We equip sign shops and sell machines under our own name. We already build a control cabinet, and now need the machine for it: a three-axis sign router with a flat T-slot vacuum bed, on its own stand, with the vacuum blower.

1. We expect to sell 200 a year. Build cost is at most €6,500 without the cabinet.
2. The cutting area is at least 800 mm wide and 700 mm deep. Cutters have 6.35 mm shanks and must cut through 20 mm sheet.
3. Sheets of 850 × 1,000 mm must lie on the bed. Stock up to 50 mm thick must pass through.
4. Floor space is 1,500 × 1,500 mm, moving parts included. The complete machine weighs at most 230 kg.
5. The cutter sees up to 250 N sideways. Traverse over the bed is at least 25 mm/s.
6. A head 5 kg heavier may be fitted later. It must not sink when power is off.
7. The bed carries 50 kg and lies 850 to 1,100 mm above the floor.
8. A 600 × 300 mm blank must stay put by vacuum alone, with the rest of the bed uncovered. Thin sheet must not lift at the cutter.
9. Customers' clamps fit slots with an 8 mm mouth over a pocket 22 wide and 10 high, at 76.2 mm pitch.
10. The cabinet has three stepper outputs (48 V, 4 A each), one 1.5 kW inverter output (230 V, up to 467 Hz) and 24 V inputs. Supply is 230 V single phase, 2,400 W in all.
11. Chips leave through the shop's 63.5 mm (2.5 in) hose.
12. Workshops are dusty, and no oil may reach the sheets.
13. If a program runs an axis into its end, nothing may break and the cutter must not touch the metal of the bed.
14. The stand ships flat and goes together with hand tools.

**Design reasoning**

**What the cut asks for**

The inverter's 467 Hz turns a two-pole spindle at 28,000 rpm. At 1 kW that is 0.34 N m, or 0.34 / 0.003175 ≈ 107 N at the edge of a 6.35 cutter. The brief's 250 N therefore covers feed force and snags, and I size rails and drives for it. The worst places are the cutter down at the mats and the head at either end of the beam.

**Four choices that set the machine**

| Choice | Taken | Alternative | Why it loses |
|---|---|---|---|
| Layout | gantry moves over a still sheet | table moves | 1,000 sheet + 700 stroke = 1,700 mm of floor; 1,500 is allowed |
| Bed | 12 extruded slats pulled together | one 40 mm aluminium plate, milled | 0.965 × 1.121 × 0.04 × 2,700 ≈ 117 kg before milling, and long milling time |
| Drive | coated lead screws, acetal nuts | ball screws | dearer, need lubricant, and Z would need a brake |
| Gantry drive | one screw in the middle | one screw at each side | a second screw costs more, and two 2.8 A motors in parallel need 5.6 A from a 4 A output |

The cost aim settles the lead screws.

**A bed that is also the air duct**

Each joint between slats forms a T-slot. Six M5 tie rods, in rows 7 and 36 above the underside, press the joints shut. Each slat's bottom wall and a web level with the slot floors take their pull straight across.

Air goes through the slotted rubber mats and 1 mm holes into a gallery under the deck. It then passes through a gap in the web into the chamber below, and through the rear plate into the apron. The apron is both rear cross member and manifold.

The small holes keep vacuum when most of the bed is open. I estimate 95 mbar. The flow is then 480 holes × 0.785 mm² × 0.65 × 126 m/s ≈ 0.031 m³/s, about 110 m³/h, for a 1.1 kW side channel blower. A relief valve opens at 160 mbar, so the blower still gets cooling air when a sheet covers the bed.

**One drive unit, used three times**

A NEMA 23 stepper (1.5 N m, 2.8 A) turns a 16 mm screw through a beam coupling. Two angular contact bearings in the housing take all thrust.

| Axis | Lead | Force needed | Torque needed |
|---|---|---|---|
| X, Y | 5.08 | 250 N | 250 × 5.08 / (2π × 0.5) ≈ 0.40 N m |
| Z | 2.54 | 250 N + 13 kg ≈ 378 N | 378 × 2.54 / (2π × 0.3) ≈ 0.51 N m |

The efficiencies are assumptions. At 25 mm/s the 5.08 lead turns at 295 rpm; a 2.54 lead would double that. On Z the finer lead rises 2.54 in a turn of 50 mm, so friction above about 0.05 holds the head without a brake.

**Carrying one screw's push to both feet**

The X nut sits on a 50 mm steel tube under the bed. Welded 10 mm end plates take its push to the gantry feet. The plates run 4 below the bed and reach out between the front and rear legs; at the front stop they are still 34 from the front legs.

A 250 N cut 450 from the middle twists the gantry by 112 N m. If one foot took it all, its two bushes, 173 apart, would see 650 N each; they are rated 1,740 N.

**Rails under the cutter**

- Y: two 20 mm shafts, 87 apart. With the tip at the mat, the lower one takes 250 × 223 / 87 ≈ 640 N on two bushes.
- Z: two 12 mm shafts move with the slide in bushes 102 apart. The lower pair takes 250 × 236 / 102 ≈ 580 N; each bush is rated 840 N.

Dowels locate one rail of each axis. The other is tightened after the axis has run from end to end, so a small error in their spacing doesn't jam it.

**Holding thin sheet and catching chips**

A sprung pressure foot surrounds the cutter and presses with 20 to 45 N. A 20° ramp lets it climb an 8 mm edge. Its duct slides inside a chip port fixed to the slide, so the hose doesn't load the foot. It lifts 27, enough for the cutter's 25 mm flutes. Hanging, it ends 5 under the collet nut, so spanners fit.

**Materials and processes at 200 a year**

| Pieces | Material | Process | What it asks of the shape |
|---|---|---|---|
| Slats, side members, beam, feet, apron | 6063 | extruded, then routed or milled | constant section; screw ports and rail ridges come with it |
| Housings, arms, slide parts | 6061 | milled from bar | bores reached from the ends |
| Bed end plates, top plate | 6061 | laser | flat |
| Covers, tray, box | 5052 | laser, some folded | one thickness each |
| Stand frame | S235 | laser, folded, powder coated | open sections, bolted |
| Cross tie | S235 | sawn tube, welded ends, zinc plated | flat joints |
| Pressure foot | PA12 | powder printed | no tool for its curved duct |
| Mats | NBR | die-cut | flat, replaceable |

Shafts, bushes, screws, motors, spindle and blower are bought.

**Leads without a drag chain**

Tied, sleeved leads hang in free loops from carriage to gantry and from gantry to bed. This is cheaper than chains. The first loop lies in a folded tray behind the beam, 923 long and 150 deep. The four round plugs have different key positions, so they can't be swapped. An earth braid reaches carriage, gantry, bed and stand.

**Building and servicing it**

The slats are pulled together face down on a surface plate, which levels the top. Shafts follow, then the gantry with its Y drive, the X drive from below, the slide, the Z drive and the pressure foot. The stand is bolted round its shelf and the machine set on four mounts. For service the Y drive draws out to the left, leaving its tail bush in the beam. Mats lift off.

**Check against the brief**

| Need | Verdict |
|---|---|
| Cost €6,500 | not costed; lead screws, one X screw, a shared drive unit and no chains serve it, but a priced parts list must show it before release |
| 800 × 700 area | met: 900 × 800 |
| Through 20 mm | met: 25 flute, 27 foot lift |
| 850 × 1,000 sheet | met: feet 970 apart, bed 1,121 long; the mat strips are 780 long, and a loose plain mat supports the sheet behind them |
| 50 mm stock | to be tested: 1,035.8 − 978 = 57.8 passes under the tray screws. Hanging free, the loop behind the beam would leave only about 32 above the mats with the carriage well to the right, and less as the carriage nears the loop's fixed end. It therefore lies in the cable tray, which reaches under the whole loop; whether it stays there at every place of the carriage is to be tested |
| Floor space | met: about 1,240 × 1,420 of 1,500 × 1,500, at the ends of travel and with the hose as coiled on the shelf |
| 230 kg | met by estimate: 198 kg |
| 250 N | bushes and motors have margin; stiffness to be tested |
| 25 mm/s | to be tested under load; planned for 32 |
| 5 kg more, no sinking | torque suffices: 378 N of the Z drive's rated 600; holding under vibration to be tested |
| 50 kg on bed | strength met: if two slats bore it all, their bottom walls would see 500 × 1,114 / 4 / 43.8 / 488 ≈ 6.5 N/mm², and 6063-T6 yields at about 170; sag to be tested |
| Bed height | met: 975, within 850 to 1,100 |
| Blank held by vacuum | to be tested: slots that the blank's edges leave partly open don't hold. Laid lengthwise, it may cover only 180 whole ones, on three mats. At 28 × 15 each they give 66,900 mm² × 0.0095 N/mm² × 0.5 friction ≈ 318 N sideways, against a 250 N snag. Slots of 22 × 8 would give about 143 N: enough for the 107 N cut, but a snag could throw the blank |
| Thin sheet | to be tested |
| Clamps, chip hose | met: slots 8 wide over a pocket 22 × 10, at 76.2; chip port 63.5 outside |
| Cabinet outputs | met for the axes and spindle: three 2.8 A motors on 4 A outputs, 1 kW on 1.5 kW, 24 V switches. The blower needs a switched 230 V outlet, which the brief doesn't list; the buyer must be asked for it, and which plug it takes |
| 2,400 W | not shown yet: at about 80 % efficiency, spindle and blower at full load would draw 2.1 / 0.8 ≈ 2.6 kW. The blower takes 1.1 / 0.8 ≈ 1.38 kW and the 48 V and 24 V supplies at most 0.35, which leaves 0.67. The inverter's current limit is set so that it draws at most 0.65 kW, about 0.5 kW at the cutter; heavy cuts then run slower. That totals 2.38 kW on a guessed efficiency, so the blower's true input must be known, and the limit set to suit |
| Dust, no oil | to be tested: screw nuts run dry and the 12 mm bushes are sealed, but the 20 mm bushes have a wiper at their outer end only. They need a seal at the inner end too, also to keep the grease of the Y bushes off the sheet. The pressure foot's 8 mm bushes aren't specified as sealed, and must be |
| Running into ends | rubber stops on every axis. Z stops with 1 mm between cutter and bed, less the buffer's squeeze; to be tested. This holds only with the cutter 29 out of the collet nut, and a gauge to set it isn't in the model yet. The home switches' flags stop 2 short of them, so the squeeze at stall must be worked out and stay below that |
| Flat stand | met: its deepest piece is a leg, 75 × 75, and M6 bolts join the frame with spanners |

There are no encoders, so lost steps go unnoticed until the next homing. At a Z stall of 900 N, the four screws of the Z nut arm alone would rely on nearly all their clamp friction, and the arm could slip, work loose and let the head down. The nut pulls 63 beside the middle of these screws. Two 6 mm dowels, 12 apart, therefore go through the arm into the slide plate, from the front, once the Z drive is in place. Without any friction each would take 900 × 63 / 12 ≈ 4,700 N, about 170 N/mm² in shear; plain steel shears at well over 200.

design.py (build123d, millimetres) builds the pieces and their assembly, and ends with product, the parts list, where each made piece names the folder of its shop programs. Part 1 of 4:

FILE: design.py
"""Three-axis sign router with a T-slot vacuum bed, on its stand, with the vacuum blower."""
import math
from collections import defaultdict
from functools import cache, partial
from typing import NamedTuple

from build123d import *


# Bed. y runs from its rear end to its front.
BED_TOP = 975
BED_DEPTH = 61
BED_UNDER = BED_TOP - BED_DEPTH
SLOT_PITCH, SLOT_MOUTH, SLOT_WIDTH, SLOT_LIP, SLOT_DEPTH = 76.2, 8, 22, 4, 14
SLATS = 12
SLAT_X = [(k - (SLATS - 1) / 2) * SLOT_PITCH for k in range(SLATS)]
SLAT_LENGTH = 1109
SLAT_WALL, SLAT_DECK = 3.2, 5
SIDE_WIDTH, SIDE_WALL = 25.4, 5
SIDE_X = SLATS * SLOT_PITCH / 2
BED_HALF = SIDE_X + SIDE_WIDTH
BED_PLATE_T, BED_PLATE_H = 6, 58
BED_LENGTH = SLAT_LENGTH + 2 * BED_PLATE_T
BED_MID = BED_LENGTH / 2
PORT_X, PORT_Z, PORT_BOSS = 28, 17, 11  # screw ports of a slat
RIB = 11  # rib along the floor of a slat
WEB_Z = BED_DEPTH - SLOT_DEPTH - SLAT_WALL / 2  # a web level with the slots' floors takes the pull of the tie rods straight across each slat, so the bed stays flat
WEB_GAP_D, WEB_GAP_WIDTH, WEB_GAP_DEPTH = 40, 5, 13  # a round bite out of the web's rear end lets the air down into the chamber
ROD_Y, ROD_Z, ROD_LENGTH = (-330, 0, 330), (7, 36), 980  # two rows of tie rods press each joint of the bed shut over its whole height
ROD_AT = [(y, z) for y in ROD_Y for z in ROD_Z]
AIR_D, AIR_Z = 18, 22  # from each chamber into the apron
APRON_WIDTH, APRON_HEIGHT, APRON_R = 65, 38, 5
APRON_WALL, APRON_FLOOR = 4, 8
APRON_CAP_T = 6
APRON_SCREW_X = [side * (SLAT_X[k] + PORT_X) for side in (-1, 1) for k in (7, 10)]
STUB_X, STUB_D, STUB_BORE, STUB_LENGTH, STUB_SPIGOT = -82, 50.8, 39, 30, 43  # for a 2 in hose
RELIEF_X, RELIEF_THREAD = 3 * SLOT_PITCH, 26.44  # G3/4 valve; it lets in the cooling air of the blower when a sheet covers most of the bed
ANGLE_LEG, ANGLE_T = 50, 10
MAT_T, MAT_START, MAT_LENGTH, EDGE_MAT_WIDTH = 3, 335, 780, 45
MAT_WIDTH = SLOT_PITCH - SLOT_MOUTH
MAT_ROWS, MAT_PITCH, MAT_SLOT, MAT_SLOT_X = 40, 19, (28, 15), 16
MAT_ROW_Y = [(k - (MAT_ROWS - 1) / 2) * MAT_PITCH for k in range(MAT_ROWS)]
MAT_MID = MAT_START + MAT_LENGTH / 2
PLAIN_MAT, PLAIN_MAT_AT = (565, 132), (0, 267)

# Stand
STAND_WIDTH, STAND_DEPTH, STAND_TOP, STAND_MID = 914, 1170, 879, 540
STEEL_T, STEEL_R = 3, 3
LEG_FACE, LEG_BOTTOM, LEG_TOP_T = 75, 14, 6
LEG_FOOT, LEG_FOOT_T, GLIDE_IN = 44, 10, 22
LEG_EARTH_AT = (55, 52)
BOLT_IN = 41
BRACE_Z, STAND_RAIL_Z = (322, 812), (80, 134)
BRACE_WIDTH, BRACE_END = 38, 16
STAND_RAIL_TOP, END_RAIL_BOTTOM, END_RAIL_FLANGE, STAND_RAIL_END = 146, 63, 28, 14
SHELF_TOP, SHELF_T, SHELF_CLIP, SHELF_GAP = 120, 18, 55, 9
SIDE_RAIL_FLANGE, SIDE_RAIL_TAB, SIDE_RAIL_RELIEF = 40, 50, 4
MOUNT_IN, MOUNT_D = 28, (22, 28)
MOUNT_X = STAND_WIDTH / 2 - MOUNT_IN
MOUNT_Y = (STAND_MID - STAND_DEPTH / 2 + MOUNT_IN, STAND_MID + STAND_DEPTH / 2 - MOUNT_IN)
REAR_MOUNT_H = BED_UNDER - STAND_TOP
FRONT_MOUNT_H = REAR_MOUNT_H - ANGLE_T

# Round rails and their blocks, alike on X and Y
SHAFT_D, SHAFT_LENGTH, SHAFT_PITCH = 20, 1127, 114.3
SHAFT_SCREWS = [(k - 4.5) * SHAFT_PITCH for k in range(10)]
SHAFT_SCREW_CLEAR = 6.2  # for M5; the ridge locates the shaft, and the holes take up the scatter of its bought pitch
SHAFT_RISE, SEAT_TOP, SEAT_BASE, SEAT_WALL = 17, 4.3, 8, 10  # the ridge under a shaft
RAIL_X, RAIL_Z = 515, 955
DISC_D, DISC_T, RAIL_BUFFER_D, RAIL_BUFFER_T = 25, 6, 26, 8
SEAT_STOCK = 0.8  # the ridges are extruded this much high, and routed straight
BUSH_D, BUSH_LENGTH = 32, 45  # open self-aligning ball bush 20 x 32 x 45
BLOCK_WIDTH, BLOCK_RISE, BLOCK_DROP, BLOCK_LIP, BLOCK_LIP_D = 44, 21, 12, 2, 28
WIPER_T, WIPER_PLATE_T, WIPER_PLATE_D = 3, 2, 24
WIPER_SQUEEZE, WIPER_BORE = 0.5, 19.6
BLOCK_LENGTH = WIPER_T + BUSH_LENGTH + BLOCK_LIP
BLOCK_SCREW_X, BLOCK_SCREW_Z = 17, (9, 25)
BLOCK_DOWEL_Z = 37
WIPER_SCREWS = [(-11, 16.5), (18.5, -7.5)]

# Gantry
BEAM_REAR, BEAM_UNDER, BEAM_DEPTH, BEAM_HEIGHT = 506, 1040, 146, 184
BEAM_LEFT, BEAM_RIGHT = -588, 572
BEAM_MID = BEAM_REAR + BEAM_DEPTH / 2
BEAM_RAIL_Z = (74, 161)
BEAM_WALL, BEAM_FLOOR, BEAM_DECK, BEAM_WEB, BEAM_MOUTH = 6, 10, 86, (40, 46), 58
BEAM_ACCESS_D, BEAM_CABLE_AT, BEAM_CABLE_D = 11, (-434, 62), 14
FOOT_HALF, FOOT_IN, FOOT_OUT, FOOT_WALL, FOOT_SLAB = 114, -30, 53, 5, 10  # from the rail's axis
FOOT_TOP, FOOT_LIP = BEAM_UNDER - RAIL_Z, BEAM_RIGHT - RAIL_X
FOOT_DECK = BLOCK_RISE + FOOT_SLAB
FOOT_BOX, FOOT_BOTTOM, FOOT_SKIRT = (23, 51), -45, 5
FOOT_BOX_X = sum(FOOT_BOX) / 2
FOOT_BOLT_Y, FOOT_LIP_SCREW_Y, FOOT_CLIP_AT = 49, 104, (100, -12)
FOOT_EARTH_AT, FOOT_DOWEL_Y = (30, -12), 62
X_BLOCK_END = FOOT_HALF - WIPER_PLATE_T
END_PLATE_T, END_PLATE_FLARE, END_PLATE_KNEE, END_PLATE_BOTTOM = 3, 40, -25, -68
BEAM_END_SCREWS = [(side * 66, z) for side in (-1, 1) for z in (BEAM_FLOOR / 2, BEAM_HEIGHT - 7)]
TRAY_X, TRAY_T, TRAY_REACH, TRAY_LAP, TRAY_WALL, TRAY_LIP, TRAY_FLARE = (-440, 483), 2, 150, 24, 69, 25, 30  # it keeps the carriage's leads off the stock
TRAY_SCREW_X, TRAY_SCREW_Y = (-410, -170, 35, 240, 445), 14
TIE_SIZE, TIE_WALL, TIE_Y, TIE_HALF = 50, 4, 83, 355  # cross tie under the bed; its tube ends well inside the legs
TIE_END_T, TIE_END_LAP, TIE_BOLT_Y, TIE_BOLT_EDGE = 10, 100, 72, 11

# Drive unit, alike on all axes. z runs from the motor's flange along the screw.
MOTOR_D, MOTOR_LENGTH, MOTOR_FLANGE_T = 57.2, 93, 5
MOTOR_BOLTS, MOTOR_PILOT, MOTOR_SHAFT, MOTOR_SHAFT_OUT = 47.14, 38.1, 6.35, 21  # NEMA 23
HOUSING, HOUSING_LENGTH = 58, 70
HOUSING_ROOM, HOUSING_NECK = 48, 21.5
HOUSING_EAR, HOUSING_EAR_T, HOUSING_FOOT_X, HOUSING_FOOT_Z = 47, 8, 15.5, (22, 48)
BEARING_BORE, BEARING_D, BEARING_W = 10, 26, 8  # sizes 7000 and 6000
BEARING_Z = HOUSING_LENGTH - 2 * BEARING_W
SHIM_T = 0.5  # its thickness is chosen for each housing, so that the cap clamps the outer rings
BEARING_SEAT = BEARING_Z - SHIM_T
CAP_T, CAP_HOLE, CAP_BOLTS = 10, 21, 43
COUPLING_D, COUPLING_Z, DRIVE_END_D, DRIVE_END_Z, LOCK_THREAD_Z = 25, (8, 38), 8, 25, 42
SCREW_D, SCREW_CLEAR, XY_LEAD, Z_LEAD = 16, 18, 5.08, 2.54
NUT_LENGTH, NUT_FLANGE, NUT_BOLT = 34, (44, 26, 7), 17
BUFFER_D, BUFFER_T, OVERTRAVEL = 30, 6, 4  # rubber rings stand this far beyond each working travel
HOME = HOUSING_LENGTH + CAP_T + BUFFER_T + OVERTRAVEL  # the nut's carrier at the motor end of its working travel
SWITCH, SWITCH_LENGTH, SWITCH_SCREW_Z = 17, 40, (48, 60)
SWITCH_FACE = HOUSING_LENGTH + CAP_T  # flush with the cap; the flag is 6 from it at the end of the working travel, trips it at about 4, and stops 2 short
SWITCH_X = (HOUSING + SWITCH) / 2
TAIL_T, TAIL_LIP, TAIL_WIDTH, TAIL_OVER, TAIL_BOLT = 14, 2, 50, 22, 19
TAIL_BUSH_D, TAIL_BUSH_LENGTH, TAIL_BUSH_LIP_D, JOURNAL_PLAY = 16, 10, 12, 0.03  # sintered bush 10 x 16 x 10
TAIL_GAP = 3  # between the shoulder of the Y screw and its tail block
X_TRAVEL, Y_TRAVEL, Z_TRAVEL, PRESS_TRAVEL = 800, 900, 80, 27
Z_UNDERCUT = 2  # the cutter can score the mat, but stops short of the bed
X_FROM_HOME, TOOL_X, Z_FROM_HOME = 450, 288, 13
Y_FROM_HOME = TOOL_X + Y_TRAVEL / 2
X_SCREW_Z = BED_UNDER - HOUSING / 2
X_MOTOR_Y = BEAM_MID + TIE_Y - TIE_SIZE / 2 - X_FROM_HOME - HOME
Y_MOTOR_X, Y_SCREW_Y, Y_SCREW_Z = -493, 104, BEAM_FLOOR + HOUSING / 2  # from the beam's lower rear edge
Y_ARM_T, Y_ARM_H, Y_ARM_TAIL, Y_ARM_ROOT, Y_ARM_BOLTS = 16, 24, 24, 56, (10, 46)
Y_ARM_X = Y_MOTOR_X + HOME + Y_TRAVEL / 2
X_TAIL, Y_TAIL = (HOME + carrier + NUT_LENGTH + travel + OVERTRAVEL + BUFFER_T for carrier, travel in ((TIE_SIZE, X_TRAVEL), (Y_ARM_T, Y_TRAVEL)))
X_TAIL_RISE = BED_UNDER - ANGLE_T - X_SCREW_Z

# Carriage, from the tool's x, the plate's rear face and its shoulder
CARRIAGE_Y, CARRIAGE_Z = BEAM_REAR + BEAM_DEPTH + SHAFT_RISE + BLOCK_RISE, 1230
CARRIAGE_T, CARRIAGE_LEFT, CARRIAGE_RIGHT, CARRIAGE_DROP = 12, -162, 134, 170
PEAK, PEAK_X, PEAK_RUN = 81, (-83, -46), 78
PEAK_HOLE = (-62, 59)
EARTH_AT = (-123, -23)  # on the top plate
Y_BLOCK_END = 111
Z_RAIL_X, Z_RAIL_Y, Z_SHAFT_D = 77, 29, 12
Z_BUSH_D, Z_BUSH_LENGTH = 22, 32  # open self-aligning ball bush 12 x 22 x 32
Z_BLOCK_LENGTH, Z_BLOCK_OUT, Z_BLOCK_TOE, Z_BLOCK_LIP, Z_BLOCK_FRONT, Z_BLOCK_MOUTH, Z_BLOCK_BORE = 134, 20, 22, 5, 16, 9, 18
Z_BLOCK_RISE = Z_RAIL_Y - CARRIAGE_T
Z_BLOCK_SCREW_X, Z_BLOCK_SCREW_Z, Z_BLOCK_DOWEL_Z = 15, 40, 58
DOG_D, DOG_LENGTH, DOG_SCREW_LENGTH = 2.5, 2, 6  # ISO 4028 M4 x 6; its point stands in a hole of the bush
Z_SCREW_X, Z_SCREW_Y = -113, CARRIAGE_T + HOUSING / 2
TOP_PLATE_REAR, TOP_PLATE_SCREW_X, BRACKET_SCREWS = -30, (-150, -131, -112), [(-148, -18), (-98, -18)]
BUSH_CAP_T, BUSH_CAP_X, BUSH_CAP_SCREW_X, BUSH_CAP_PIN = 3, (84, 131), (111, 122), (15, 10)
BRACKET_T, BRACKET_X, BRACKET_Y = 3, (-161, -20), (-182, -4)
BOX_X, BOX_Y, BOX_HEIGHT, BOX_T, BOX_FLANGE = (-160, -22), (-152, -97), 46, 1.5, 18
BOX_SCREW_X, GROMMET_HOLE, GROMMET_Z = (-140, -42), 14, 16
BOARD, BOARD_AT, BOARD_HOLES, BOARD_RISE = (70, 36, 1.6), (-85, -124.5), (62, 28), 5
BRACKET_CLIP_AT = (-35, -174)

# Slide, from the tool's x, the Z shafts' plane and its middle height
SLIDE_Z, SLIDE_LENGTH, SLIDE_HALF, SLIDE_T = 1209, 206, 67, 12
Z_SHAFT_LENGTH, SUPPORT_LENGTH, SUPPORT_MID = 238, 230, -12  # they reach below the plate
SUPPORT_WIDTH, SUPPORT_T, SUPPORT_SEAT, SUPPORT_FLANK, SUPPORT_SCREW_X = 27, 12, 3, 30, 18
SUPPORT_PITCH, SUPPORT_DOWEL_Z = 48, 84
Z_SHAFT_SCREWS, SUPPORT_SCREW_Z = ([(k - (count - 1) / 2) * SUPPORT_PITCH for k in range(count)] for count in (5, 4))
SLIDE_REAR = SUPPORT_T / 2
SLIDE_FRONT = SLIDE_REAR + SLIDE_T
SPINDLE, SPINDLE_Z, SPINDLE_SCREW_X, SPINDLE_SCREW_Z = 58, (-96, 134), 19, (-88, 90)  # with the slide down, the lower screws come out under the carriage plate
SPINDLE_Y = SLIDE_FRONT + SPINDLE / 2
REGISTER_Z = (-30, 80)  # the spindle is pushed against two dowels at its side
NOSE_D, NOSE_END, COLLET_END = 40, -113, -135
CUTTER_D, CUTTER_FLUTE, CUTTER_LENGTH, CUTTER_TIP = 6.35, 25, 63, -164
Z_ARM_T, Z_ARM_FRONT, Z_ARM_SCREW_X, Z_ARM_SCREW_Z = 24, 39, (-60, -40), (-6, -18)
Z_SCREW_END = HOME + Z_ARM_T + NUT_LENGTH + Z_TRAVEL + Z_UNDERCUT  # there the nut lands on a buffer that is fixed to the carriage
Z_BUFFER_T = 2  # thin, so that the cutter stays off the bed when it is squeezed
Z_STOP_WIDTH, Z_STOP_REACH, Z_STOP_T, Z_STOP_BOLT = 35, 45, 15, 10
Z_STOP_TOP = CAP_T + HOUSING_LENGTH - Z_SCREW_END - Z_BUFFER_T  # from the carriage plate's shoulder
Z_ARM_TOP = CARRIAGE_Z + CAP_T + HOUSING_LENGTH - HOME - Z_FROM_HOME - SLIDE_Z
CHIP_PORT_D, CHIP_PORT_WALL, CHIP_PORT_LENGTH, CHIP_PORT_Y = 63.5, 3, 80, 78  # for a 2.5 in chip hose
PORT_PLATE_T, PORT_PLATE_REAR, PORT_PLATE_R, PORT_PLATE_FLARE, PORT_PLATE_SCREW_AT = 6, 40, 37, 30, [(38, 47), (52, 76)]
GUIDE_Z = SPINDLE_Z[0] + PORT_PLATE_T
GUIDE_HALF, GUIDE_HEIGHT, GUIDE_GAP, GUIDE_BRIDGE, GUIDE_R = 64, 51, 31, (80, 88), 10.5
GUIDE_SCREW_X, GUIDE_SCREW_Z, GUIDE_SCREW_SINK = 38, (19, 41), 30
FOOT_ROD_D, FOOT_ROD_LENGTH, FOOT_ROD_X, FOOT_ROD_Y = 8, 115, 52, 8
FOOT_BUSH_D, FOOT_BUSH_LENGTH, FOOT_BUSH_PLAY = 15, 24, 0.2  # ball bush 8 x 15 x 24
COLLAR_D, COLLAR_T = 18, 9  # the foot hangs on them; set lower on the rods, they hold it up for pockets
CUP_D, CUP_WALL, CUP_EYE, CUP_NECK = 62, 3, 30, 24
CUP_HEIGHT = NOSE_END - PRESS_TRAVEL - CUTTER_TIP  # it ends under the collet nut, so that both spanners go on
SOLE_D, RAMP_D, RAMP_ANGLE = 44, 88, 20  # the ramp climbs an edge of 8
RISER_D, RISER_TOP, RISER_PLAY, DUCT_KNEE = 44, 78, 3, 30  # the riser slides in the chip port, so the hose doesn't hang on the foot
AIR_SLOT, AIR_SLOT_Z, AIR_SLOTS, AIR_SLOT_ARC = (9, 7), 15.5, 5, 100  # let in the air that carries the chips
EAR_Z, EAR_T, EAR_WIDTH, EAR_SLEEVE_D, EAR_PLAY, EAR_WASHER = 15, 8, 20, 10, 1, (15, 5.3, 1)  # the rods find their bushes before they are tightened
SPRING_D, SPRING_WIRE, SPRING_COILS, SPRING_FREE = 13, 1, 11, 66
SPRING_SEAT = EAR_Z + EAR_T + EAR_WASHER[2]
SPRING_LENGTH = SPINDLE_Z[0] - CUTTER_TIP - SPRING_SEAT
CRANK_D, CRANK_T, CRANK_HUB, CRANK_HUB_H, CRANK_THROW, CRANK_GAP, CRANK_TURN = 48, 6, 16, 8, 17, 2, 235
HANDLE_D, HANDLE_WAIST, HANDLE_H = 11, 7, 21

# Blower and hose. The blower's x runs from its port flanges along its shaft.
BLOWER_AT, BLOWER_TURN, BLOWER_AXIS, BLOWER_PORT_Y, BLOWER_PORT_Z = (186, 165), 45, 175, 56, 45
HOSE_D, HOSE_ROOT, HOSE_BORE, HOSE_PITCH, HOSE_START = 62, 54, 50, 10, 40
HOSE_WAY = [(183, -3, 180), (175, -75, 187), (115, -119, 176), (22, -148, 178), (-75, -141, 179), (-162, -109, 178), (-226, -63, 184),
            (-243, -6, 173), (-205, 40, 155), (-122, 59, 154), (-33, 110, 153), (13, 202, 153), (-15, 307, 153), (-115, 366, 153),
            (-234, 363, 152), (-313, 305, 154), (-325, 223, 152), (-264, 158, 155), (-176, 138, 167), (-82, 145, 200), (-43, 202, 212),
            (-76, 276, 205), (-160, 337, 222), (-266, 459, 179), (-358, 448, 156), (-412, 343, 155), (-415, 196, 163), (-410, 121, 158),
            (-360, 68, 183), (-291, 87, 215), (-218, 152, 252), (-155, 242, 275), (-110, 335, 281)]
CLIP_BORE, CLIP_WALL, CLIP_LEGS, CLIP_WIDTH, CLIP_REACH = 25, 2.3, 1.8, 12, 21
BED_CLIP_AT = (36, -SLAT_LENGTH / 2 + 24)  # under the ledge of a side member; it leads the harness along the bed, inside the way of the foot
BED_EARTH_AT = (42, -410)
WASHER_T, TOOTHED_WASHER_T = 0.8, 0.5

# Metric screws: pitch, clearance hole, counterbore, countersink of ISO 10642
PITCH = {3: 0.5, 4: 0.7, 5: 0.8, 6: 1, 8: 1.25, 10: 1.5, RELIEF_THREAD: 1.814}
CLEAR = {3: 3.4, 4: 4.5, 5: 5.5, 6: 6.6, 8: 9}
COUNTERBORE = {4: 7.5, 5: 9.5, 6: 11}
COUNTERSINK = {4: 9, 5: 11.2, 6: 13.5}

# Dowels, as diameter and length. They locate one rail of each axis; the other is tightened once the axis has been run from end to end
DOWEL, BEAM_DOWEL = (4, 16), (6, 20)
TIGHT, SLIP, REAMED_OFF = -0.01, 0.02, 0.2

X, Y, Z = Vector(1, 0, 0), Vector(0, 1, 0), Vector(0, 0, 1)
LOW = (Align.CENTER, Align.CENTER, Align.MIN)
HIGH = (Align.CENTER, Align.CENTER, Align.MAX)
BOTH = (-1, 1)


class Holes(NamedTuple):
    """Like holes: their mouths, their direction and their section."""
    points: list
    along: Vector
    d: float
    depth: float
    thread: bool = False
    blind: bool = False
    sink: float = 0
    bore: tuple = (0, 0)
    reamed: bool = False

    @property
    def core(self):
        if self.reamed:
            return round(self.d - REAMED_OFF, 1)
        if not self.thread:
            return self.d
        drill_step = 0.5 if self.d > 13 else 0.1
        return round(round((self.d - PITCH[self.d] + 0.01) / drill_step) * drill_step, 1)

    @property
    def drilled(self):
        return self.depth + self.blind * (2 * PITCH[self.d] if self.thread else self.reamed * 0.5)


def tapped(points, along, m, depth, blind=False):
    return Holes(points, along, m, depth, thread=True, blind=blind)


def clear(points, along, m, depth):
    return Holes(points, along, CLEAR[m], depth)


def sunk(points, along, m, depth):
    return Holes(points, along, CLEAR[m], depth, sink=COUNTERSINK[m])


def counterbored(points, along, m, depth, head):
    return Holes(points, along, CLEAR[m], depth, bore=(COUNTERBORE[m], head))


def dowelled(points, along, dowel, fit, depth, blind=False):
    return Holes(points, along, dowel[0] + fit, depth, blind=blind, reamed=True)


def drill(*patterns):
    """Cuts these holes into the part that is being built."""
    for h in patterns:
        r, core = h.d / 2, h.core / 2
        if h.sink:
            wall = [(h.sink / 2, 3), (h.sink / 2, 0), (r, r - h.sink / 2)]
        elif h.bore[0]:
            wall = [(h.bore[0] / 2, 3), (h.bore[0] / 2, -h.bore[1]), (r, -h.bore[1])]
        else:
            wall = [(r, 1.5)]
        wall += [(r, -h.depth)]
        if h.drilled > h.depth:
            wall += [(core, -h.depth), (core, -h.drilled)]
        wall += [(0, -h.drilled - h.blind * core / math.tan(math.radians(59))), (0, wall[0][1])]
        tool = Solid.revolve(Plane.XZ * outline(wall), 360, Axis.Z)
        with Locations(*[Plane(p, z_dir=-h.along) for p in h.points]):
            add(tool, mode=Mode.SUBTRACT)


class Via(NamedTuple):
    """A point that an arc of an outline passes through, between the corners before and after it."""
    x: float
    y: float


def contour(corners):
    """A closed wire through corners (x, y) or (x, y, radius)."""
    stops, count = [], len(corners)
    for k, corner in enumerate(corners):
        p = Vector(*corner[:2])
        if len(corner) == 2:
            stops.append((p, isinstance(corner, Via)))
            continue
        a, b = ((Vector(*corners[(k + step) % count][:2]) - p).normalized() for step in BOTH)
        half = math.radians(a.get_angle(b)) / 2
        leg, rise = corner[2] / math.tan(half), corner[2] / math.sin(half) - corner[2]
        stops += [(p + a * leg, False), (p + (a + b).normalized() * rise, True), (p + b * leg, False)]
    edges = []
    for k, (p, via) in enumerate(stops):
        (q, arc), (end, _) = stops[(k + 1) % len(stops)], stops[(k + 2) % len(stops)]
        if not via and arc:
            edges.append(Edge.make_three_point_arc(p, q, end))
        elif not via and (q - p).length > 1e-6:
            edges.append(Edge.make_line(p, q))
    return Wire(edges)


def outline(corners, *voids):
    """A face within these corners, less the voids."""
    face = Face(contour(corners), [v if isinstance(v, Wire) else contour(v) for v in voids])
    return face if face.normal_at().Z > 0 else -face


def oblong(x0, x1, y0, y1, r=0):
    return [(x, y, r) if r else (x, y) for x, y in ((x0, y0), (x1, y0), (x1, y1), (x0, y1))]


def round_void(x, y, d):
    return Wire.make_circle(d / 2, Plane((x, y, 0)))


def symmetric(half):
    """An outline from its right half."""
    return half + [Via(-c.x, c.y) if isinstance(c, Via) else (-c[0], *c[1:]) for c in reversed(half)]


def folded(middle, t, r):
    """The section of a strip of thickness t that is bent along this middle line, with inner radius r."""
    points = [Vector(*p) for p in middle]
    ways = [(b - a).normalized() for a, b in zip(points, points[1:])]
    sides = []
    for side in BOTH:
        corners = []
        for k, p in enumerate(points):
            a, b = ways[max(k - 1, 0)], ways[min(k, len(ways) - 1)]
            q = p + Z.cross(a + b) * (side * t / 2 / (1 + a.dot(b)))
            turn = a.cross(b).Z * side
            corners.append((q.X, q.Y) if abs(turn) < 1e-9 else (q.X, q.Y, r if turn > 0 else r + t))
        sides.append(corners)
    return outline(sides[0] + sides[1][::-1])


def ridge(stock=0):
    """The seat of a 20 mm shaft, from right to left, with the shaft's axis at the origin."""
    top = -math.sqrt(SHAFT_D**2 / 4 - SEAT_TOP**2)
    edge = SEAT_TOP - stock * (SEAT_BASE - SEAT_TOP) / (SHAFT_RISE + top)
    return [(SEAT_BASE, -SHAFT_RISE), (edge, top + stock), Via(0, stock - SHAFT_D / 2), (-edge, top + stock), (-SEAT_BASE, -SHAFT_RISE)]


def shifted(corners, to):
    return [Via(*to(*c)) if isinstance(c, Via) else to(*c) for c in corners]


def square(pitch, z=0):
    return [(a * pitch / 2, b * pitch / 2, z) for a in BOTH for b in BOTH]


def turned(profile):
    """A solid of revolution about z from corners (radius, z)."""
    with BuildPart() as piece:
        revolve(Plane.XZ * outline(profile), Axis.Z)
    return piece.part


def ring(outer, inner, height):
    return turned(oblong(inner / 2, outer / 2, 0, height))


def sleeve(outer, inner, length, edge):
    """A ring with its edges chamfered."""
    with BuildPart() as piece:
        add(ring(outer, inner, length))
        chamfer(piece.edges().filter_by(GeomType.CIRCLE), edge)
    return piece.part


def pin(d, length, edge, *holes):
    """A round bar that stands on z = 0, with a lead-in at each end."""
    with BuildPart() as piece:
        Cylinder(d / 2, length, align=LOW)
        chamfer(piece.edges().filter_by(GeomType.CIRCLE), edge)
        drill(*holes)
    return piece.part


def mouth(angle):
    """The wedge that opens a round piece toward -y."""
    reach = 30 * math.tan(math.radians(angle / 2))
    return outline([(0, 0), (-reach, -30), (reach, -30)])


# ---------------------------------------------------------------- stand

LEG_LENGTH = STAND_TOP - LEG_TOP_T - LEG_BOTTOM
LEG_HOLE_Z = [z - LEG_BOTTOM for z in STAND_RAIL_Z + BRACE_Z]
LEG_HOLES = [clear([(BOLT_IN, 0, z) for z in LEG_HOLE_Z], Y, 6, STEEL_T), clear([(0, BOLT_IN, z) for z in LEG_HOLE_Z], X, 6, STEEL_T)]
LEG_LINE = [(LEG_FACE, STEEL_T / 2), (STEEL_T / 2, STEEL_T / 2), (STEEL_T / 2, LEG_FACE)]
LEG_FOOT_HOLE = tapped([(GLIDE_IN, GLIDE_IN, LEG_FOOT_T)], -Z, 10, LEG_FOOT_T)
LEG_EARTH_HOLE = tapped([(*LEG_EARTH_AT, 0)], Z, 4, LEG_TOP_T)
END_SPAN, SIDE_SPAN = STAND_WIDTH - 2 * BOLT_IN, STAND_DEPTH - 2 * BOLT_IN
END_RAIL_HOLES, SIDE_RAIL_HOLES = (clear([(side * span / 2, 0, z) for side in BOTH for z in STAND_RAIL_Z], Y, 6, STEEL_T) for span in (END_SPAN, SIDE_SPAN))
BRACE_RISE = BRACE_Z[1] - BRACE_Z[0]
END_RAIL_LINE = [(STEEL_T / 2, STAND_RAIL_TOP), (STEEL_T / 2, END_RAIL_BOTTOM + STEEL_T / 2), (END_RAIL_FLANGE, END_RAIL_BOTTOM + STEEL_T / 2)]
SIDE_RAIL_SEAT = SHELF_TOP - SHELF_T
SIDE_RAIL_LINE = [(STEEL_T / 2, STAND_RAIL_TOP), (STEEL_T / 2, SIDE_RAIL_SEAT - STEEL_T / 2), (SIDE_RAIL_FLANGE, SIDE_RAIL_SEAT - STEEL_T / 2)]
SIDE_RAIL_HALF = SIDE_SPAN / 2 + STAND_RAIL_END
SIDE_RAIL_FOLD = SIDE_RAIL_HALF - SIDE_RAIL_TAB - SIDE_RAIL_RELIEF
SIDE_RAIL_NOTCH = SIDE_RAIL_SEAT + STEEL_R + STEEL_T


def make_leg():
    with BuildPart() as leg:
        extrude(folded(LEG_LINE, STEEL_T, STEEL_R), LEG_LENGTH)
        drill(*LEG_HOLES)
    return leg.part


def make_leg_top():
    with BuildPart() as top:
        extrude(outline([(0, 0, STEEL_R + STEEL_T), (LEG_FACE, 0, 2), (LEG_FACE, LEG_FACE, 20), (0, LEG_FACE, 2)]), LEG_TOP_T)
        drill(clear([(MOUNT_IN, MOUNT_IN, 0)], Z, 8, LEG_TOP_T), LEG_EARTH_HOLE)
    return top.part


def make_leg_foot():
    far = STEEL_T + LEG_FOOT
    with BuildPart() as foot:
        extrude(outline([(STEEL_T, STEEL_T, STEEL_R + 2), (far, STEEL_T), (far, far, 25), (STEEL_T, far)]), LEG_FOOT_T)
        drill(LEG_FOOT_HOLE)
    return foot.part


def make_end_rail():
    with BuildPart() as rail:
        extrude(Plane.YZ * folded(END_RAIL_LINE, STEEL_T, STEEL_R), END_SPAN / 2 + STAND_RAIL_END, both=True)
        drill(END_RAIL_HOLES)
    return rail.part


def make_side_rail():
    """Its flange carries the shelf; a tab at each end takes both bolts."""
    tab, low = SIDE_RAIL_HALF - SIDE_RAIL_TAB, STAND_RAIL_Z[0] - STAND_RAIL_END
    with BuildPart() as rail:
        extrude(Plane.YZ * folded(SIDE_RAIL_LINE, STEEL_T, STEEL_R), SIDE_RAIL_FOLD, both=True)
        web = symmetric([(SIDE_RAIL_FOLD, SIDE_RAIL_NOTCH), (tab, SIDE_RAIL_NOTCH), (tab, low), (SIDE_RAIL_HALF, low), (SIDE_RAIL_HALF, STAND_RAIL_TOP)])
        extrude(Plane.XZ * outline(web), -STEEL_T)
        drill(SIDE_RAIL_HOLES)
    return rail.part


def brace_holes(span):
    return clear([(k * math.hypot(span, BRACE_RISE) / 2, 0, 0) for k in (-1, 0, 1)], Z, 6, STEEL_T)


def brace(span):
    with BuildPart() as strip:
        with BuildSketch():
            RectangleRounded(math.hypot(span, BRACE_RISE) + 2 * BRACE_END, BRACE_WIDTH, 8)
        extrude(amount=STEEL_T)
        drill(brace_holes(span))
    return strip.part


def make_end_brace():
    return brace(END_SPAN)


def make_side_brace():
    return brace(SIDE_SPAN)


def shelf_outline():
    x, y = STAND_WIDTH / 2 - SHELF_GAP, STAND_DEPTH / 2 - SHELF_GAP
    return outline(symmetric([(x - SHELF_CLIP, -y), (x, SHELF_CLIP - y), (x, y - SHELF_CLIP), (x - SHELF_CLIP, y)]))


def make_shelf():
    with BuildPart() as shelf:
        extrude(shelf_outline(), SHELF_T)
    return shelf.part


def mount(height):
    return turned([(CLEAR[8] / 2, 0), (MOUNT_D[0] / 2, 0), (MOUNT_D[1] / 2, height), (CLEAR[8] / 2, height)])


def make_rear_mount():
    return mount(REAR_MOUNT_H)


def make_front_mount():
    return mount(FRONT_MOUNT_H)


# ---------------------------------------------------------------- bed

SLAT_END = SLAT_LENGTH / 2
SIDE_PORT_X = SIDE_WIDTH / 2
BED_PORT_X = sorted([x + side * PORT_X for x in SLAT_X for side in BOTH] + [side * (SIDE_X + SIDE_PORT_X) for side in BOTH])
LEDGE_X, LEDGE_Z = RAIL_X - SIDE_X, RAIL_Z - BED_UNDER
LEDGE_UNDER = LEDGE_Z - SHAFT_RISE - SEAT_WALL
POCKET_D, POCKET_DEPTH, SUCTION_D = 16, 1, 1  # under each row of slots; the small holes throttle what the work leaves open, so that a bare bed keeps about 95 mbar
WEB_GAP_AT = (0, WEB_GAP_DEPTH - WEB_GAP_D / 2 - SLAT_END, WEB_Z - WEB_GAP_WIDTH / 2)
POCKETS = Holes([(0, MAT_MID - BED_MID + y, BED_DEPTH) for y in MAT_ROW_Y], -Z, SUCTION_D, SLAT_DECK, bore=(POCKET_D, POCKET_DEPTH))
SLAT_HOLES = [POCKETS, clear([(-SLOT_PITCH / 2, y, z) for y, z in ROD_AT], X, 6, SLOT_PITCH),
              *[tapped([(side * PORT_X, end * SLAT_END, PORT_Z) for side in BOTH], -end * Y, 6, 24) for end in BOTH]]
CENTRE_SLAT_HOLES = SLAT_HOLES + [tapped([(0, X_MOTOR_Y + z - BED_MID, 0) for z in HOUSING_FOOT_Z], Z, 6, RIB + 1)]
SIDE_SHAFT_HOLES = Holes([(LEDGE_X, y, LEDGE_UNDER) for y in SHAFT_SCREWS], Z, SHAFT_SCREW_CLEAR, SEAT_WALL + SHAFT_RISE - SHAFT_D / 2 + 1)
SIDE_HOLES = [SIDE_SHAFT_HOLES, clear([(0, y, z) for y, z in ROD_AT], X, 5, SIDE_WIDTH),
              tapped([(x, -y, LEDGE_UNDER) for x, y in (BED_CLIP_AT, BED_EARTH_AT)], Z, 4, SEAT_WALL),
              *[tapped([(SIDE_PORT_X, end * SLAT_END, PORT_Z)], -end * Y, 6, 24) for end in BOTH]]
REAR_PLATE_SCREWS = sunk([(x, PORT_Z, BED_PLATE_T) for x in BED_PORT_X if min(abs(x - a) for a in APRON_SCREW_X) > 1], -Z, 6, BED_PLATE_T)
ANGLE_SCREWS = clear([(x, ANGLE_T, PORT_Z) for x in BED_PORT_X], -Y, 6, ANGLE_T)
ANGLE_HOLES = [ANGLE_SCREWS, tapped([(side * MOUNT_X, MOUNT_Y[1] - BED_LENGTH, -ANGLE_T) for side in BOTH], Z, 8, ANGLE_T),
               tapped([(side * TAIL_BOLT, X_MOTOR_Y + X_TAIL + TAIL_T / 2 - BED_LENGTH, -ANGLE_T) for side in BOTH], Z, 5, ANGLE_T)]
APRON_HALF = BED_HALF - APRON_CAP_T
APRON_SCREWS = clear([(x, 0, PORT_Z) for x in APRON_SCREW_X], -Y, 6, APRON_WALL)
APRON_ACCESS = Holes([(x, -APRON_WIDTH, PORT_Z) for x in APRON_SCREW_X], Y, 11, APRON_WALL)
RELIEF_HOLE = tapped([(RELIEF_X, -APRON_WIDTH / 2, 0)], Z, RELIEF_THREAD, APRON_FLOOR)
APRON_HOLES = [APRON_SCREWS, APRON_ACCESS, Holes([(x, 0, AIR_Z) for x in SLAT_X], -Y, AIR_D, APRON_WALL),
               tapped([(side * MOUNT_X, MOUNT_Y[0], 0) for side in BOTH], Z, 8, APRON_FLOOR), RELIEF_HOLE]
STUB_SEAT = Holes([(STUB_X, -APRON_WIDTH / 2, 0)], Z, STUB_SPIGOT, APRON_FLOOR)


def half_slot(x, side):
    """Half a T-slot whose middle lies at x, from its floor up to the bed's top."""
    floor, lip = BED_DEPTH - SLOT_DEPTH, BED_DEPTH - SLOT_LIP
    wide, narrow = x + side * SLOT_WIDTH / 2, x + side * SLOT_MOUTH / 2
    return [(x, floor), (wide, floor, 1), (wide, lip, 1), (narrow, lip), (narrow, BED_DEPTH)]


def slat_section(stock=0):
    """As extruded, it has stock on both flanks."""
    half = SLOT_PITCH / 2
    wall, neck, shelf = half - SLAT_WALL, half - SLOT_WIDTH / 2 - SLAT_WALL, WEB_Z - SLAT_WALL / 2
    boss, low, high = PORT_X - PORT_BOSS / 2, PORT_Z - PORT_BOSS / 2, PORT_Z + PORT_BOSS / 2
    chamber = [(RIB / 2, RIB + 1, 1), (RIB / 2, SLAT_WALL, 1), (wall, SLAT_WALL, 1), (wall, low, 1), (boss, low, 4), (boss, high, 4), (wall, high, 1),
               (wall, shelf, 1)]
    gallery = oblong(-neck, neck, shelf + SLAT_WALL, BED_DEPTH - SLAT_DECK, 2)
    return outline(symmetric([(half + stock, 0), (half + stock, BED_DEPTH - SLOT_DEPTH), *half_slot(half, -1)[1:]]), symmetric(chamber), gallery,
                   *[round_void(side * PORT_X, PORT_Z, 5) for side in BOTH])


def slat(holes):
    with BuildPart() as piece:
        extrude(Plane.XZ * slat_section(), SLAT_END, both=True)
        with Locations(WEB_GAP_AT):
            Cylinder(WEB_GAP_D / 2, WEB_GAP_WIDTH, align=LOW, mode=Mode.SUBTRACT)
        drill(*holes)
    return piece.part


def make_slat():
    return slat(SLAT_HOLES)


def make_centre_slat():
    """The X drive hangs from the two slats in the middle."""
    return slat(CENTRE_SLAT_HOLES)


def side_section(flank=0, seat=0):
    """As extruded, it has stock on its flank and on the seat of the shaft."""
    ledge = [(SIDE_WIDTH, 0), (SIDE_WIDTH, LEDGE_UNDER, 0.5), (LEDGE_X + SEAT_BASE, LEDGE_UNDER, 1), *shifted(ridge(seat), lambda x, y: (LEDGE_X + x, LEDGE_Z + y)),
             (SIDE_WIDTH, LEDGE_Z - SHAFT_RISE, 2), (SIDE_WIDTH, BED_DEPTH)]
    x0, x1 = SIDE_WALL, SIDE_WIDTH - SIDE_WALL
    return outline([(-flank, 0), *ledge, *half_slot(0, 1)[:0:-1], (-flank, BED_DEPTH - SLOT_DEPTH)], oblong(x0, x1, SLAT_WALL, PORT_Z - PORT_BOSS / 2, 1),
                   oblong(x0, x1, PORT_Z + PORT_BOSS / 2, BED_DEPTH - SLOT_DEPTH - SIDE_WALL, 2), round_void(SIDE_PORT_X, PORT_Z, 5))


def make_side_member():
    with BuildPart() as member:
        extrude(Plane.XZ * side_section(), SLAT_END, both=True)
        drill(*SIDE_HOLES)
    return member.part


def bed_plate_outline():
    top = [(BED_HALF, BED_PLATE_H, 1)]
    for k in range(SLATS + 1):
        x, floor = SIDE_X - k * SLOT_PITCH, BED_DEPTH - SLOT_DEPTH
        top += [(x + SLOT_WIDTH / 2, BED_PLATE_H, 1), (x + SLOT_WIDTH / 2, floor, 2), (x - SLOT_WIDTH / 2, floor, 2), (x - SLOT_WIDTH / 2, BED_PLATE_H, 1)]
    return outline([(-BED_HALF, 0), (BED_HALF, 0), *top, (-BED_HALF, BED_PLATE_H, 1)])


def make_rear_plate():
    """Shuts the chambers, and lets each into the apron."""
    with BuildPart() as plate:
        extrude(bed_plate_outline(), BED_PLATE_T)
        drill(REAR_PLATE_SCREWS, clear([(x, PORT_Z, 0) for x in APRON_SCREW_X], Z, 6, BED_PLATE_T), Holes([(x, AIR_Z, 0) for x in SLAT_X], Z, AIR_D, BED_PLATE_T))
    return plate.part


def make_front_plate():
    with BuildPart() as plate:
        extrude(bed_plate_outline(), BED_PLATE_T)
        drill(clear([(x, PORT_Z, 0) for x in BED_PORT_X], Z, 6, BED_PLATE_T))
    return plate.part


def angle_section():
    reach = ANGLE_LEG - ANGLE_T
    return outline([(ANGLE_T, -ANGLE_T), (ANGLE_T, reach), (0, reach), (0, 0), (-reach, 0), (-reach, -ANGLE_T)])


def make_front_angle():
    with BuildPart() as angle:
        extrude(Plane.YZ * angle_section(), BED_HALF, both=True)
        drill(*ANGLE_HOLES)
    return angle.part


APRON_CORNERS = [(-APRON_WIDTH, 0, 2), (0, 0, 2), (0, APRON_HEIGHT, 2), (-APRON_WIDTH, APRON_HEIGHT, APRON_R)]


def apron_section():
    return outline(APRON_CORNERS, oblong(APRON_WALL - APRON_WIDTH, -APRON_WALL, APRON_FLOOR, APRON_HEIGHT - APRON_WALL, 2))


def make_apron():
    """The rear cross member, which is the vacuum manifold too."""
    with BuildPart() as apron:
        extrude(Plane.YZ * apron_section(), APRON_HALF, both=True)
        drill(*APRON_HOLES, STUB_SEAT)
    return apron.part


def make_apron_cap():
    with BuildPart() as cap:
        extrude(outline(APRON_CORNERS), APRON_CAP_T)
    return cap.part


STUB_PROFILE = [(STUB_SPIGOT / 2 - 0.6, APRON_FLOOR), (STUB_SPIGOT / 2 - 0.1, APRON_FLOOR - 0.5), (STUB_SPIGOT / 2 - 0.1, 0), (STUB_D / 2, 0),
                (STUB_D / 2, 1 - STUB_LENGTH), (STUB_D / 2 - 1, -STUB_LENGTH)]


def make_hose_stub():
    """The hose is stretched over it."""
    return turned([(STUB_BORE / 2, APRON_FLOOR), *STUB_PROFILE, (STUB_BORE / 2, -STUB_LENGTH)])


RELIEF_FLATS, RELIEF_HEAD, RELIEF_BODY = 32, 8, (22, 28)


def make_relief_valve():  # its poppet and spring aren't drawn
    """Its head bears on z = 0, and has the air inlets; the body stands in the apron."""
    (d, height), r = RELIEF_BODY, RELIEF_THREAD / 2
    with BuildPart() as valve:
        with Locations((0, 0, -RELIEF_HEAD)):
            add(hexagon(RELIEF_FLATS, RELIEF_HEAD))
        revolve(Plane.XZ * outline([(0, 0), (r, 0), (r, APRON_FLOOR + 1), (d / 2, APRON_FLOOR + 3), (d / 2, height), (0, height)]), Axis.Z)
        with Locations((0, 0, -RELIEF_HEAD)), PolarLocations(8, 6):
            Cylinder(3, RELIEF_HEAD - 2, align=LOW, mode=Mode.SUBTRACT)
    return valve.part


def mat(width, columns):
    with BuildPart() as strip:
        with BuildSketch():
            with Locations(((width - MAT_WIDTH) / 2, 0)):
                RectangleRounded(width, MAT_LENGTH, 1)
            with Locations(*[(x, y) for x in columns for y in MAT_ROW_Y]):
                SlotOverall(*MAT_SLOT, mode=Mode.SUBTRACT)
        extrude(amount=MAT_T)
    return strip.part


def make_mat_strip():
    return mat(MAT_WIDTH, (-MAT_SLOT_X, MAT_SLOT_X))


def make_edge_mat():
    return mat(EDGE_MAT_WIDTH, (-MAT_SLOT_X,))


def make_plain_mat():
    """Laid on the slots beside a small blank, it raises the vacuum further."""
    with BuildPart() as sheet:
        with BuildSketch():
            RectangleRounded(*PLAIN_MAT, 1)
        extrude(amount=MAT_T)
    return sheet.part


# ---------------------------------------------------------------- rails and blocks

SHAFT_HOLES = [tapped([(0, -SHAFT_D / 2, SHAFT_LENGTH / 2 + z) for z in SHAFT_SCREWS], Y, 5, 10, True),
               tapped([(0, 0, 0)], Z, 6, 12, True), tapped([(0, 0, SHAFT_LENGTH)], -Z, 6, 12, True)]
DISC_HOLE = sunk([(0, 0, DISC_T)], -Z, 6, DISC_T)
BLOCK_SCREWS = tapped([(side * BLOCK_SCREW_X, BLOCK_RISE, z) for side in BOTH for z in BLOCK_SCREW_Z], -Y, 5, 11, True)
BLOCK_SET_SCREW = tapped([(BLOCK_WIDTH / 2, 0, 36)], -X, 4, (BLOCK_WIDTH - BUSH_D) / 2 + 0.5)  # takes up the play of the bush
BLOCK_DOWEL = dowelled([(BLOCK_SCREW_X, BLOCK_RISE, BLOCK_DOWEL_Z)], -Y, DOWEL, TIGHT, DOWEL[1] / 2 + 1, True)
BLOCK_WIPER_SCREWS = tapped([(x, y, 0) for x, y in WIPER_SCREWS], Z, 3, 7, True)
BLOCK_HOLES = [BLOCK_SCREWS, BLOCK_SET_SCREW, BLOCK_DOWEL, BLOCK_WIPER_SCREWS]
BLOCK_CHAMFER = 0.5


def make_shaft():
    return pin(SHAFT_D, SHAFT_LENGTH, 1, *SHAFT_HOLES)


DISC_PROFILE = [(DISC_D / 2 - 0.8, DISC_T), (DISC_D / 2, DISC_T - 0.8), (DISC_D / 2, 0)]


def make_stop_disc():
    with BuildPart() as disc:
        revolve(Plane.XZ * outline([(0, DISC_T), *DISC_PROFILE, (0, 0)]), Axis.Z)
        drill(DISC_HOLE)
    return disc.part


def make_rail_buffer():
    return ring(RAIL_BUFFER_D, SHAFT_D - 0.5, RAIL_BUFFER_T)


def open_section(d, half=BLOCK_WIDTH / 2):
    """A bearing block seen along its shaft, with an opening of diameter d."""
    jaw = max(math.sqrt(max(d * d / 4 - BLOCK_DROP**2, 0)), 8.5)
    lip = -math.sqrt(d * d / 4 - jaw * jaw)
    right = [(jaw, lip), (jaw, -BLOCK_DROP), (half, -BLOCK_DROP, 0.5), (half, BLOCK_RISE, 0.5)]
    return outline([*symmetric(right), Via(0, d / 2)])

def make_bearing_block():
    with BuildPart() as block:
        extrude(open_section(BLOCK_LIP_D), BLOCK_LENGTH)
        seat = [(0, 0), (BUSH_D / 2 + BLOCK_CHAMFER, 0), (BUSH_D / 2, BLOCK_CHAMFER), (BUSH_D / 2, BLOCK_LENGTH - BLOCK_LIP), (0, BLOCK_LENGTH - BLOCK_LIP)]
        revolve(Plane.XZ * outline(seat), Axis.Z, mode=Mode.SUBTRACT)
        drill(*BLOCK_HOLES)
    return block.part


def make_wiper_plate():
    with BuildPart() as plate:
        extrude(open_section(WIPER_PLATE_D), WIPER_PLATE_T)
        drill(clear([(x, y, 0) for x, y in WIPER_SCREWS], Z, 3, WIPER_PLATE_T))
    return plate.part


def open_ring(outer, inner, length, angle, edge=0.0, *holes):
    with BuildPart() as piece:
        add(sleeve(outer, inner, length, edge) if edge else ring(outer, inner, length))
        extrude(mouth(angle), length, mode=Mode.SUBTRACT)
        drill(*holes)
    return piece.part


def make_ball_bush():
    return open_ring(BUSH_D, SHAFT_D + 0.04, BUSH_LENGTH, 60, 0.6)


def make_z_ball_bush():
    return open_ring(Z_BUSH_D, Z_SHAFT_D + 0.04, Z_BUSH_LENGTH, 80, 0.4, Holes([(Z_BUSH_D / 2, 0, Z_BUSH_LENGTH / 2)], -X, DOG_D + 0.1, DOG_LENGTH + 0.5))


def make_wiper():
    return open_ring(BUSH_D, WIPER_BORE, WIPER_T + WIPER_SQUEEZE, 60)


# ---------------------------------------------------------------- gantry

FOOT_BLOCK_SCREWS = clear([(side * BLOCK_SCREW_X, end * (X_BLOCK_END - z), FOOT_DECK) for side in BOTH for end in BOTH for z in BLOCK_SCREW_Z], -Z, 5, FOOT_SLAB)
FOOT_BEAM_SCREWS = clear([(x, end * FOOT_BOLT_Y, FOOT_TOP) for x in (0, FOOT_BOX_X) for end in BOTH], -Z, 6, FOOT_SLAB)
FOOT_DOWELS = dowelled([(FOOT_BOX_X, end * FOOT_DOWEL_Y, FOOT_TOP) for end in BOTH], -Z, BEAM_DOWEL, SLIP, FOOT_SLAB)
FOOT_HOLES = [FOOT_BLOCK_SCREWS, FOOT_BEAM_SCREWS, FOOT_DOWELS,
              dowelled([(end * BLOCK_SCREW_X, end * (X_BLOCK_END - BLOCK_DOWEL_Z), BLOCK_RISE) for end in BOTH], Z, DOWEL, SLIP, FOOT_SLAB),
              Holes([(0, end * FOOT_BOLT_Y, BLOCK_RISE) for end in BOTH], Z, 11, FOOT_SLAB),
              Holes([(FOOT_BOX_X, end * FOOT_BOLT_Y, FOOT_BOTTOM) for end in BOTH], Z, 11, FOOT_DECK - FOOT_BOTTOM),
              tapped([(FOOT_BOX_X, y, FOOT_BOTTOM) for y in (-TIE_BOLT_Y, 0, TIE_BOLT_Y)], Z, 6, FOOT_SLAB),
              tapped([(FOOT_LIP, end * FOOT_LIP_SCREW_Y, FOOT_DECK - FOOT_SLAB / 2) for end in BOTH], -X, 4, 13, True),
              tapped([(FOOT_BOX[1], *at) for at in (FOOT_CLIP_AT, FOOT_EARTH_AT)], -X, 4, FOOT_WALL)]
BEAM_SHAFT_SCREWS = Holes([(x, BEAM_DEPTH + SHAFT_RISE - SHAFT_D / 2 + 1, z) for x in SHAFT_SCREWS for z in BEAM_RAIL_Z], -Y, SHAFT_SCREW_CLEAR, SEAT_WALL + SHAFT_RISE - SHAFT_D / 2 + 1)
BEAM_DRIVE_SCREWS = sunk([(Y_MOTOR_X + z, Y_SCREW_Y + side * HOUSING_FOOT_X, 0) for z in HOUSING_FOOT_Z for side in BOTH]
                         + [(Y_MOTOR_X + Y_TAIL + TAIL_T / 2, Y_SCREW_Y + side * TAIL_BOLT, 0) for side in BOTH], Z, 5, BEAM_FLOOR)
BEAM_DOWELS = dowelled([(RAIL_X + x, BEAM_DEPTH / 2 + y, 0) for x, y, _ in FOOT_DOWELS.points], Z, BEAM_DOWEL, TIGHT, BEAM_FLOOR + 1)
BEAM_HOLES = [BEAM_SHAFT_SCREWS, BEAM_DRIVE_SCREWS, BEAM_DOWELS,
              Holes([(x, 0, BEAM_RAIL_Z[0]) for x in SHAFT_SCREWS], Y, BEAM_ACCESS_D, BEAM_WEB[1]),
              Holes([(x, 0, BEAM_RAIL_Z[1]) for x in SHAFT_SCREWS], Y, BEAM_ACCESS_D, BEAM_WALL),
              Holes([(BEAM_CABLE_AT[0], 0, BEAM_CABLE_AT[1])], Y, BEAM_CABLE_D, BEAM_WEB[1]),
              tapped([(side * (RAIL_X + x), BEAM_DEPTH / 2 + y, 0) for side in BOTH for x, y, _ in FOOT_BEAM_SCREWS.points], Z, 6, BEAM_FLOOR),
              tapped([(x, TRAY_SCREW_Y, 0) for x in TRAY_SCREW_X], Z, 4, BEAM_FLOOR),
              *[tapped([(x, BEAM_DEPTH / 2 + y, z) for y, z in BEAM_END_SCREWS], way, 4, 11, True) for x, way in ((BEAM_LEFT, X), (BEAM_RIGHT, -X))]]
END_PLATE_FOOT_SCREWS = [(side * FOOT_LIP_SCREW_Y, FOOT_DECK - FOOT_SLAB / 2 - FOOT_TOP) for side in BOTH]
TRAY_LINE = [(TRAY_LAP, -TRAY_T / 2), (-TRAY_REACH, -TRAY_T / 2), (-TRAY_REACH, TRAY_WALL),
             (-TRAY_REACH - TRAY_LIP * math.sin(math.radians(TRAY_FLARE)), TRAY_WALL + TRAY_LIP * math.cos(math.radians(TRAY_FLARE)))]
TRAY_SCREWS = clear([(x, TRAY_SCREW_Y, -TRAY_T) for x in TRAY_SCREW_X], Z, 4, TRAY_T)
TIE_HOLES = [Holes([(0, -TIE_SIZE / 2, 0)], Y, SCREW_CLEAR, TIE_SIZE), tapped([(side * NUT_BOLT, TIE_SIZE / 2, 0) for side in BOTH], -Y, 4, TIE_WALL),
             tapped([(-SWITCH_X, -TIE_SIZE / 2, 0)], Y, 6, TIE_WALL)]
TIE_END_SCREWS = clear([(RAIL_X + FOOT_BOX_X, y - TIE_Y, 0) for y in (0, TIE_BOLT_Y)], Z, 6, TIE_END_T)


def foot_section():
    inner, outer = FOOT_BOX
    corners = [(FOOT_IN, FOOT_SKIRT, 1), (FOOT_IN + FOOT_WALL, FOOT_SKIRT, 1), (FOOT_IN + FOOT_WALL, BLOCK_RISE), (inner, BLOCK_RISE), (inner, FOOT_BOTTOM, 1),
               (outer, FOOT_BOTTOM, 1), (outer, BLOCK_RISE, 1), (FOOT_LIP, BLOCK_RISE), (FOOT_LIP, FOOT_DECK), (FOOT_OUT, FOOT_DECK, 1), (FOOT_OUT, FOOT_TOP, 1), (FOOT_IN, FOOT_TOP, 1)]
    return outline(corners, oblong(FOOT_IN + FOOT_WALL, FOOT_OUT - FOOT_WALL, FOOT_DECK, FOOT_TOP - FOOT_SLAB, 3),
                   oblong(inner + FOOT_WALL, outer - FOOT_WALL, FOOT_BOTTOM + FOOT_SLAB, BLOCK_RISE, 3))


def make_gantry_foot():
    with BuildPart() as foot:
        extrude(Plane.XZ * foot_section(), FOOT_HALF, both=True)
        side_view = symmetric([(FOOT_HALF, FOOT_BOTTOM), (FOOT_HALF, FOOT_DECK), (BEAM_DEPTH / 2, FOOT_TOP)])
        extrude(Plane.YZ * outline(side_view), FOOT_HALF, both=True, mode=Mode.INTERSECT)
        drill(*FOOT_HOLES)
    return foot.part


def beam_section(seat=0):
    """Two closed cells, and a channel for the Y drive that opens toward the carriage."""
    inside, roof = BEAM_DEPTH - SEAT_WALL, BEAM_HEIGHT - BEAM_WALL
    seats = [c for z in BEAM_RAIL_Z for c in shifted(ridge(seat), lambda x, y: (BEAM_DEPTH + SHAFT_RISE + y, z - x))]
    corners = [(0, 0, 1), (BEAM_DEPTH, 0, 1), (BEAM_DEPTH, BEAM_FLOOR, 1), (BEAM_WEB[1], BEAM_FLOOR, 4), (BEAM_WEB[1], BEAM_DECK, 4), (inside, BEAM_DECK, 3),
               (inside, BEAM_MOUTH, 1), (BEAM_DEPTH, BEAM_MOUTH, 1), *seats, (BEAM_DEPTH, BEAM_HEIGHT, 2), (0, BEAM_HEIGHT, 2)]
    upper = [(BEAM_WALL, BEAM_DECK + BEAM_WALL, 4), (inside, BEAM_DECK + BEAM_WALL, 4), (inside, roof - 8, 3), (inside - 8, roof, 3), (BEAM_WALL + 10, roof, 3), (BEAM_WALL, roof - 8, 3)]
    return outline(corners, upper, oblong(BEAM_WALL, BEAM_WEB[0], BEAM_FLOOR, BEAM_DECK, 4))


def make_beam():
    with BuildPart() as beam:
        extrude(Plane.YZ.offset(BEAM_LEFT) * beam_section(), BEAM_RIGHT - BEAM_LEFT)
        drill(*BEAM_HOLES)
    return beam.part


def make_end_plate():
    top = BEAM_DEPTH / 2 + 3
    with BuildPart() as plate:
        extrude(outline(symmetric([(top + END_PLATE_FLARE, END_PLATE_BOTTOM, 3), (top + END_PLATE_FLARE, END_PLATE_KNEE), (top, BEAM_HEIGHT + 1, 3)])), END_PLATE_T)
        drill(clear([(x, y, 0) for x, y in BEAM_END_SCREWS + END_PLATE_FOOT_SCREWS], Z, 4, END_PLATE_T))
    return plate.part


def make_cable_tray():
    with BuildPart() as tray:
        extrude(Plane.YZ.offset(TRAY_X[0]) * folded(TRAY_LINE, TRAY_T, 2 * TRAY_T), TRAY_X[1] - TRAY_X[0])
        drill(TRAY_SCREWS)
    return tray.part


def make_cross_tie():
    with BuildPart() as tie:
        with BuildSketch(Plane.YZ):
            RectangleRounded(TIE_SIZE, TIE_SIZE, 2 * TIE_WALL)
            RectangleRounded(TIE_SIZE - 2 * TIE_WALL, TIE_SIZE - 2 * TIE_WALL, TIE_WALL, mode=Mode.SUBTRACT)
        extrude(amount=TIE_HALF, both=True)
        drill(*TIE_HOLES)
    return tie.part


def make_tie_end():
    """Welded to the rear and the end of the tube. Its screws stand far apart, so that the foot holds the tie against bowing."""
    lap, tube, tip, rear = TIE_HALF - TIE_END_LAP, -TIE_SIZE / 2, RAIL_X + FOOT_BOX[1], -TIE_Y - TIE_BOLT_EDGE
    corners = [(lap, tube), (lap, tube - TIE_END_T, 3), (RAIL_X, rear, 20), (tip, rear, 8), (tip, TIE_BOLT_Y - TIE_Y + TIE_BOLT_EDGE, 8),
               (TIE_HALF, TIE_BOLT_Y - TIE_Y + TIE_BOLT_EDGE), (TIE_HALF, tube)]
    with BuildPart() as plate:
        extrude(outline(corners), TIE_END_T)
        drill(TIE_END_SCREWS)
    return plate.part


# ---------------------------------------------------------------- drive unit

HOUSING_MOTOR_SCREWS = tapped(square(MOTOR_BOLTS), Z, 5, 12, True)
HOUSING_CAP_SCREWS = tapped(square(CAP_BOLTS, HOUSING_LENGTH), -Z, 5, 12, True)
COUPLING_SCREWS = Holes([(-COUPLING_D / 2, 7.5, z) for z in (COUPLING_Z[0] + 5, COUPLING_Z[1] - 5)], X, CLEAR[3], COUPLING_D / 2, bore=(6, COUPLING_D / 2 - 3))
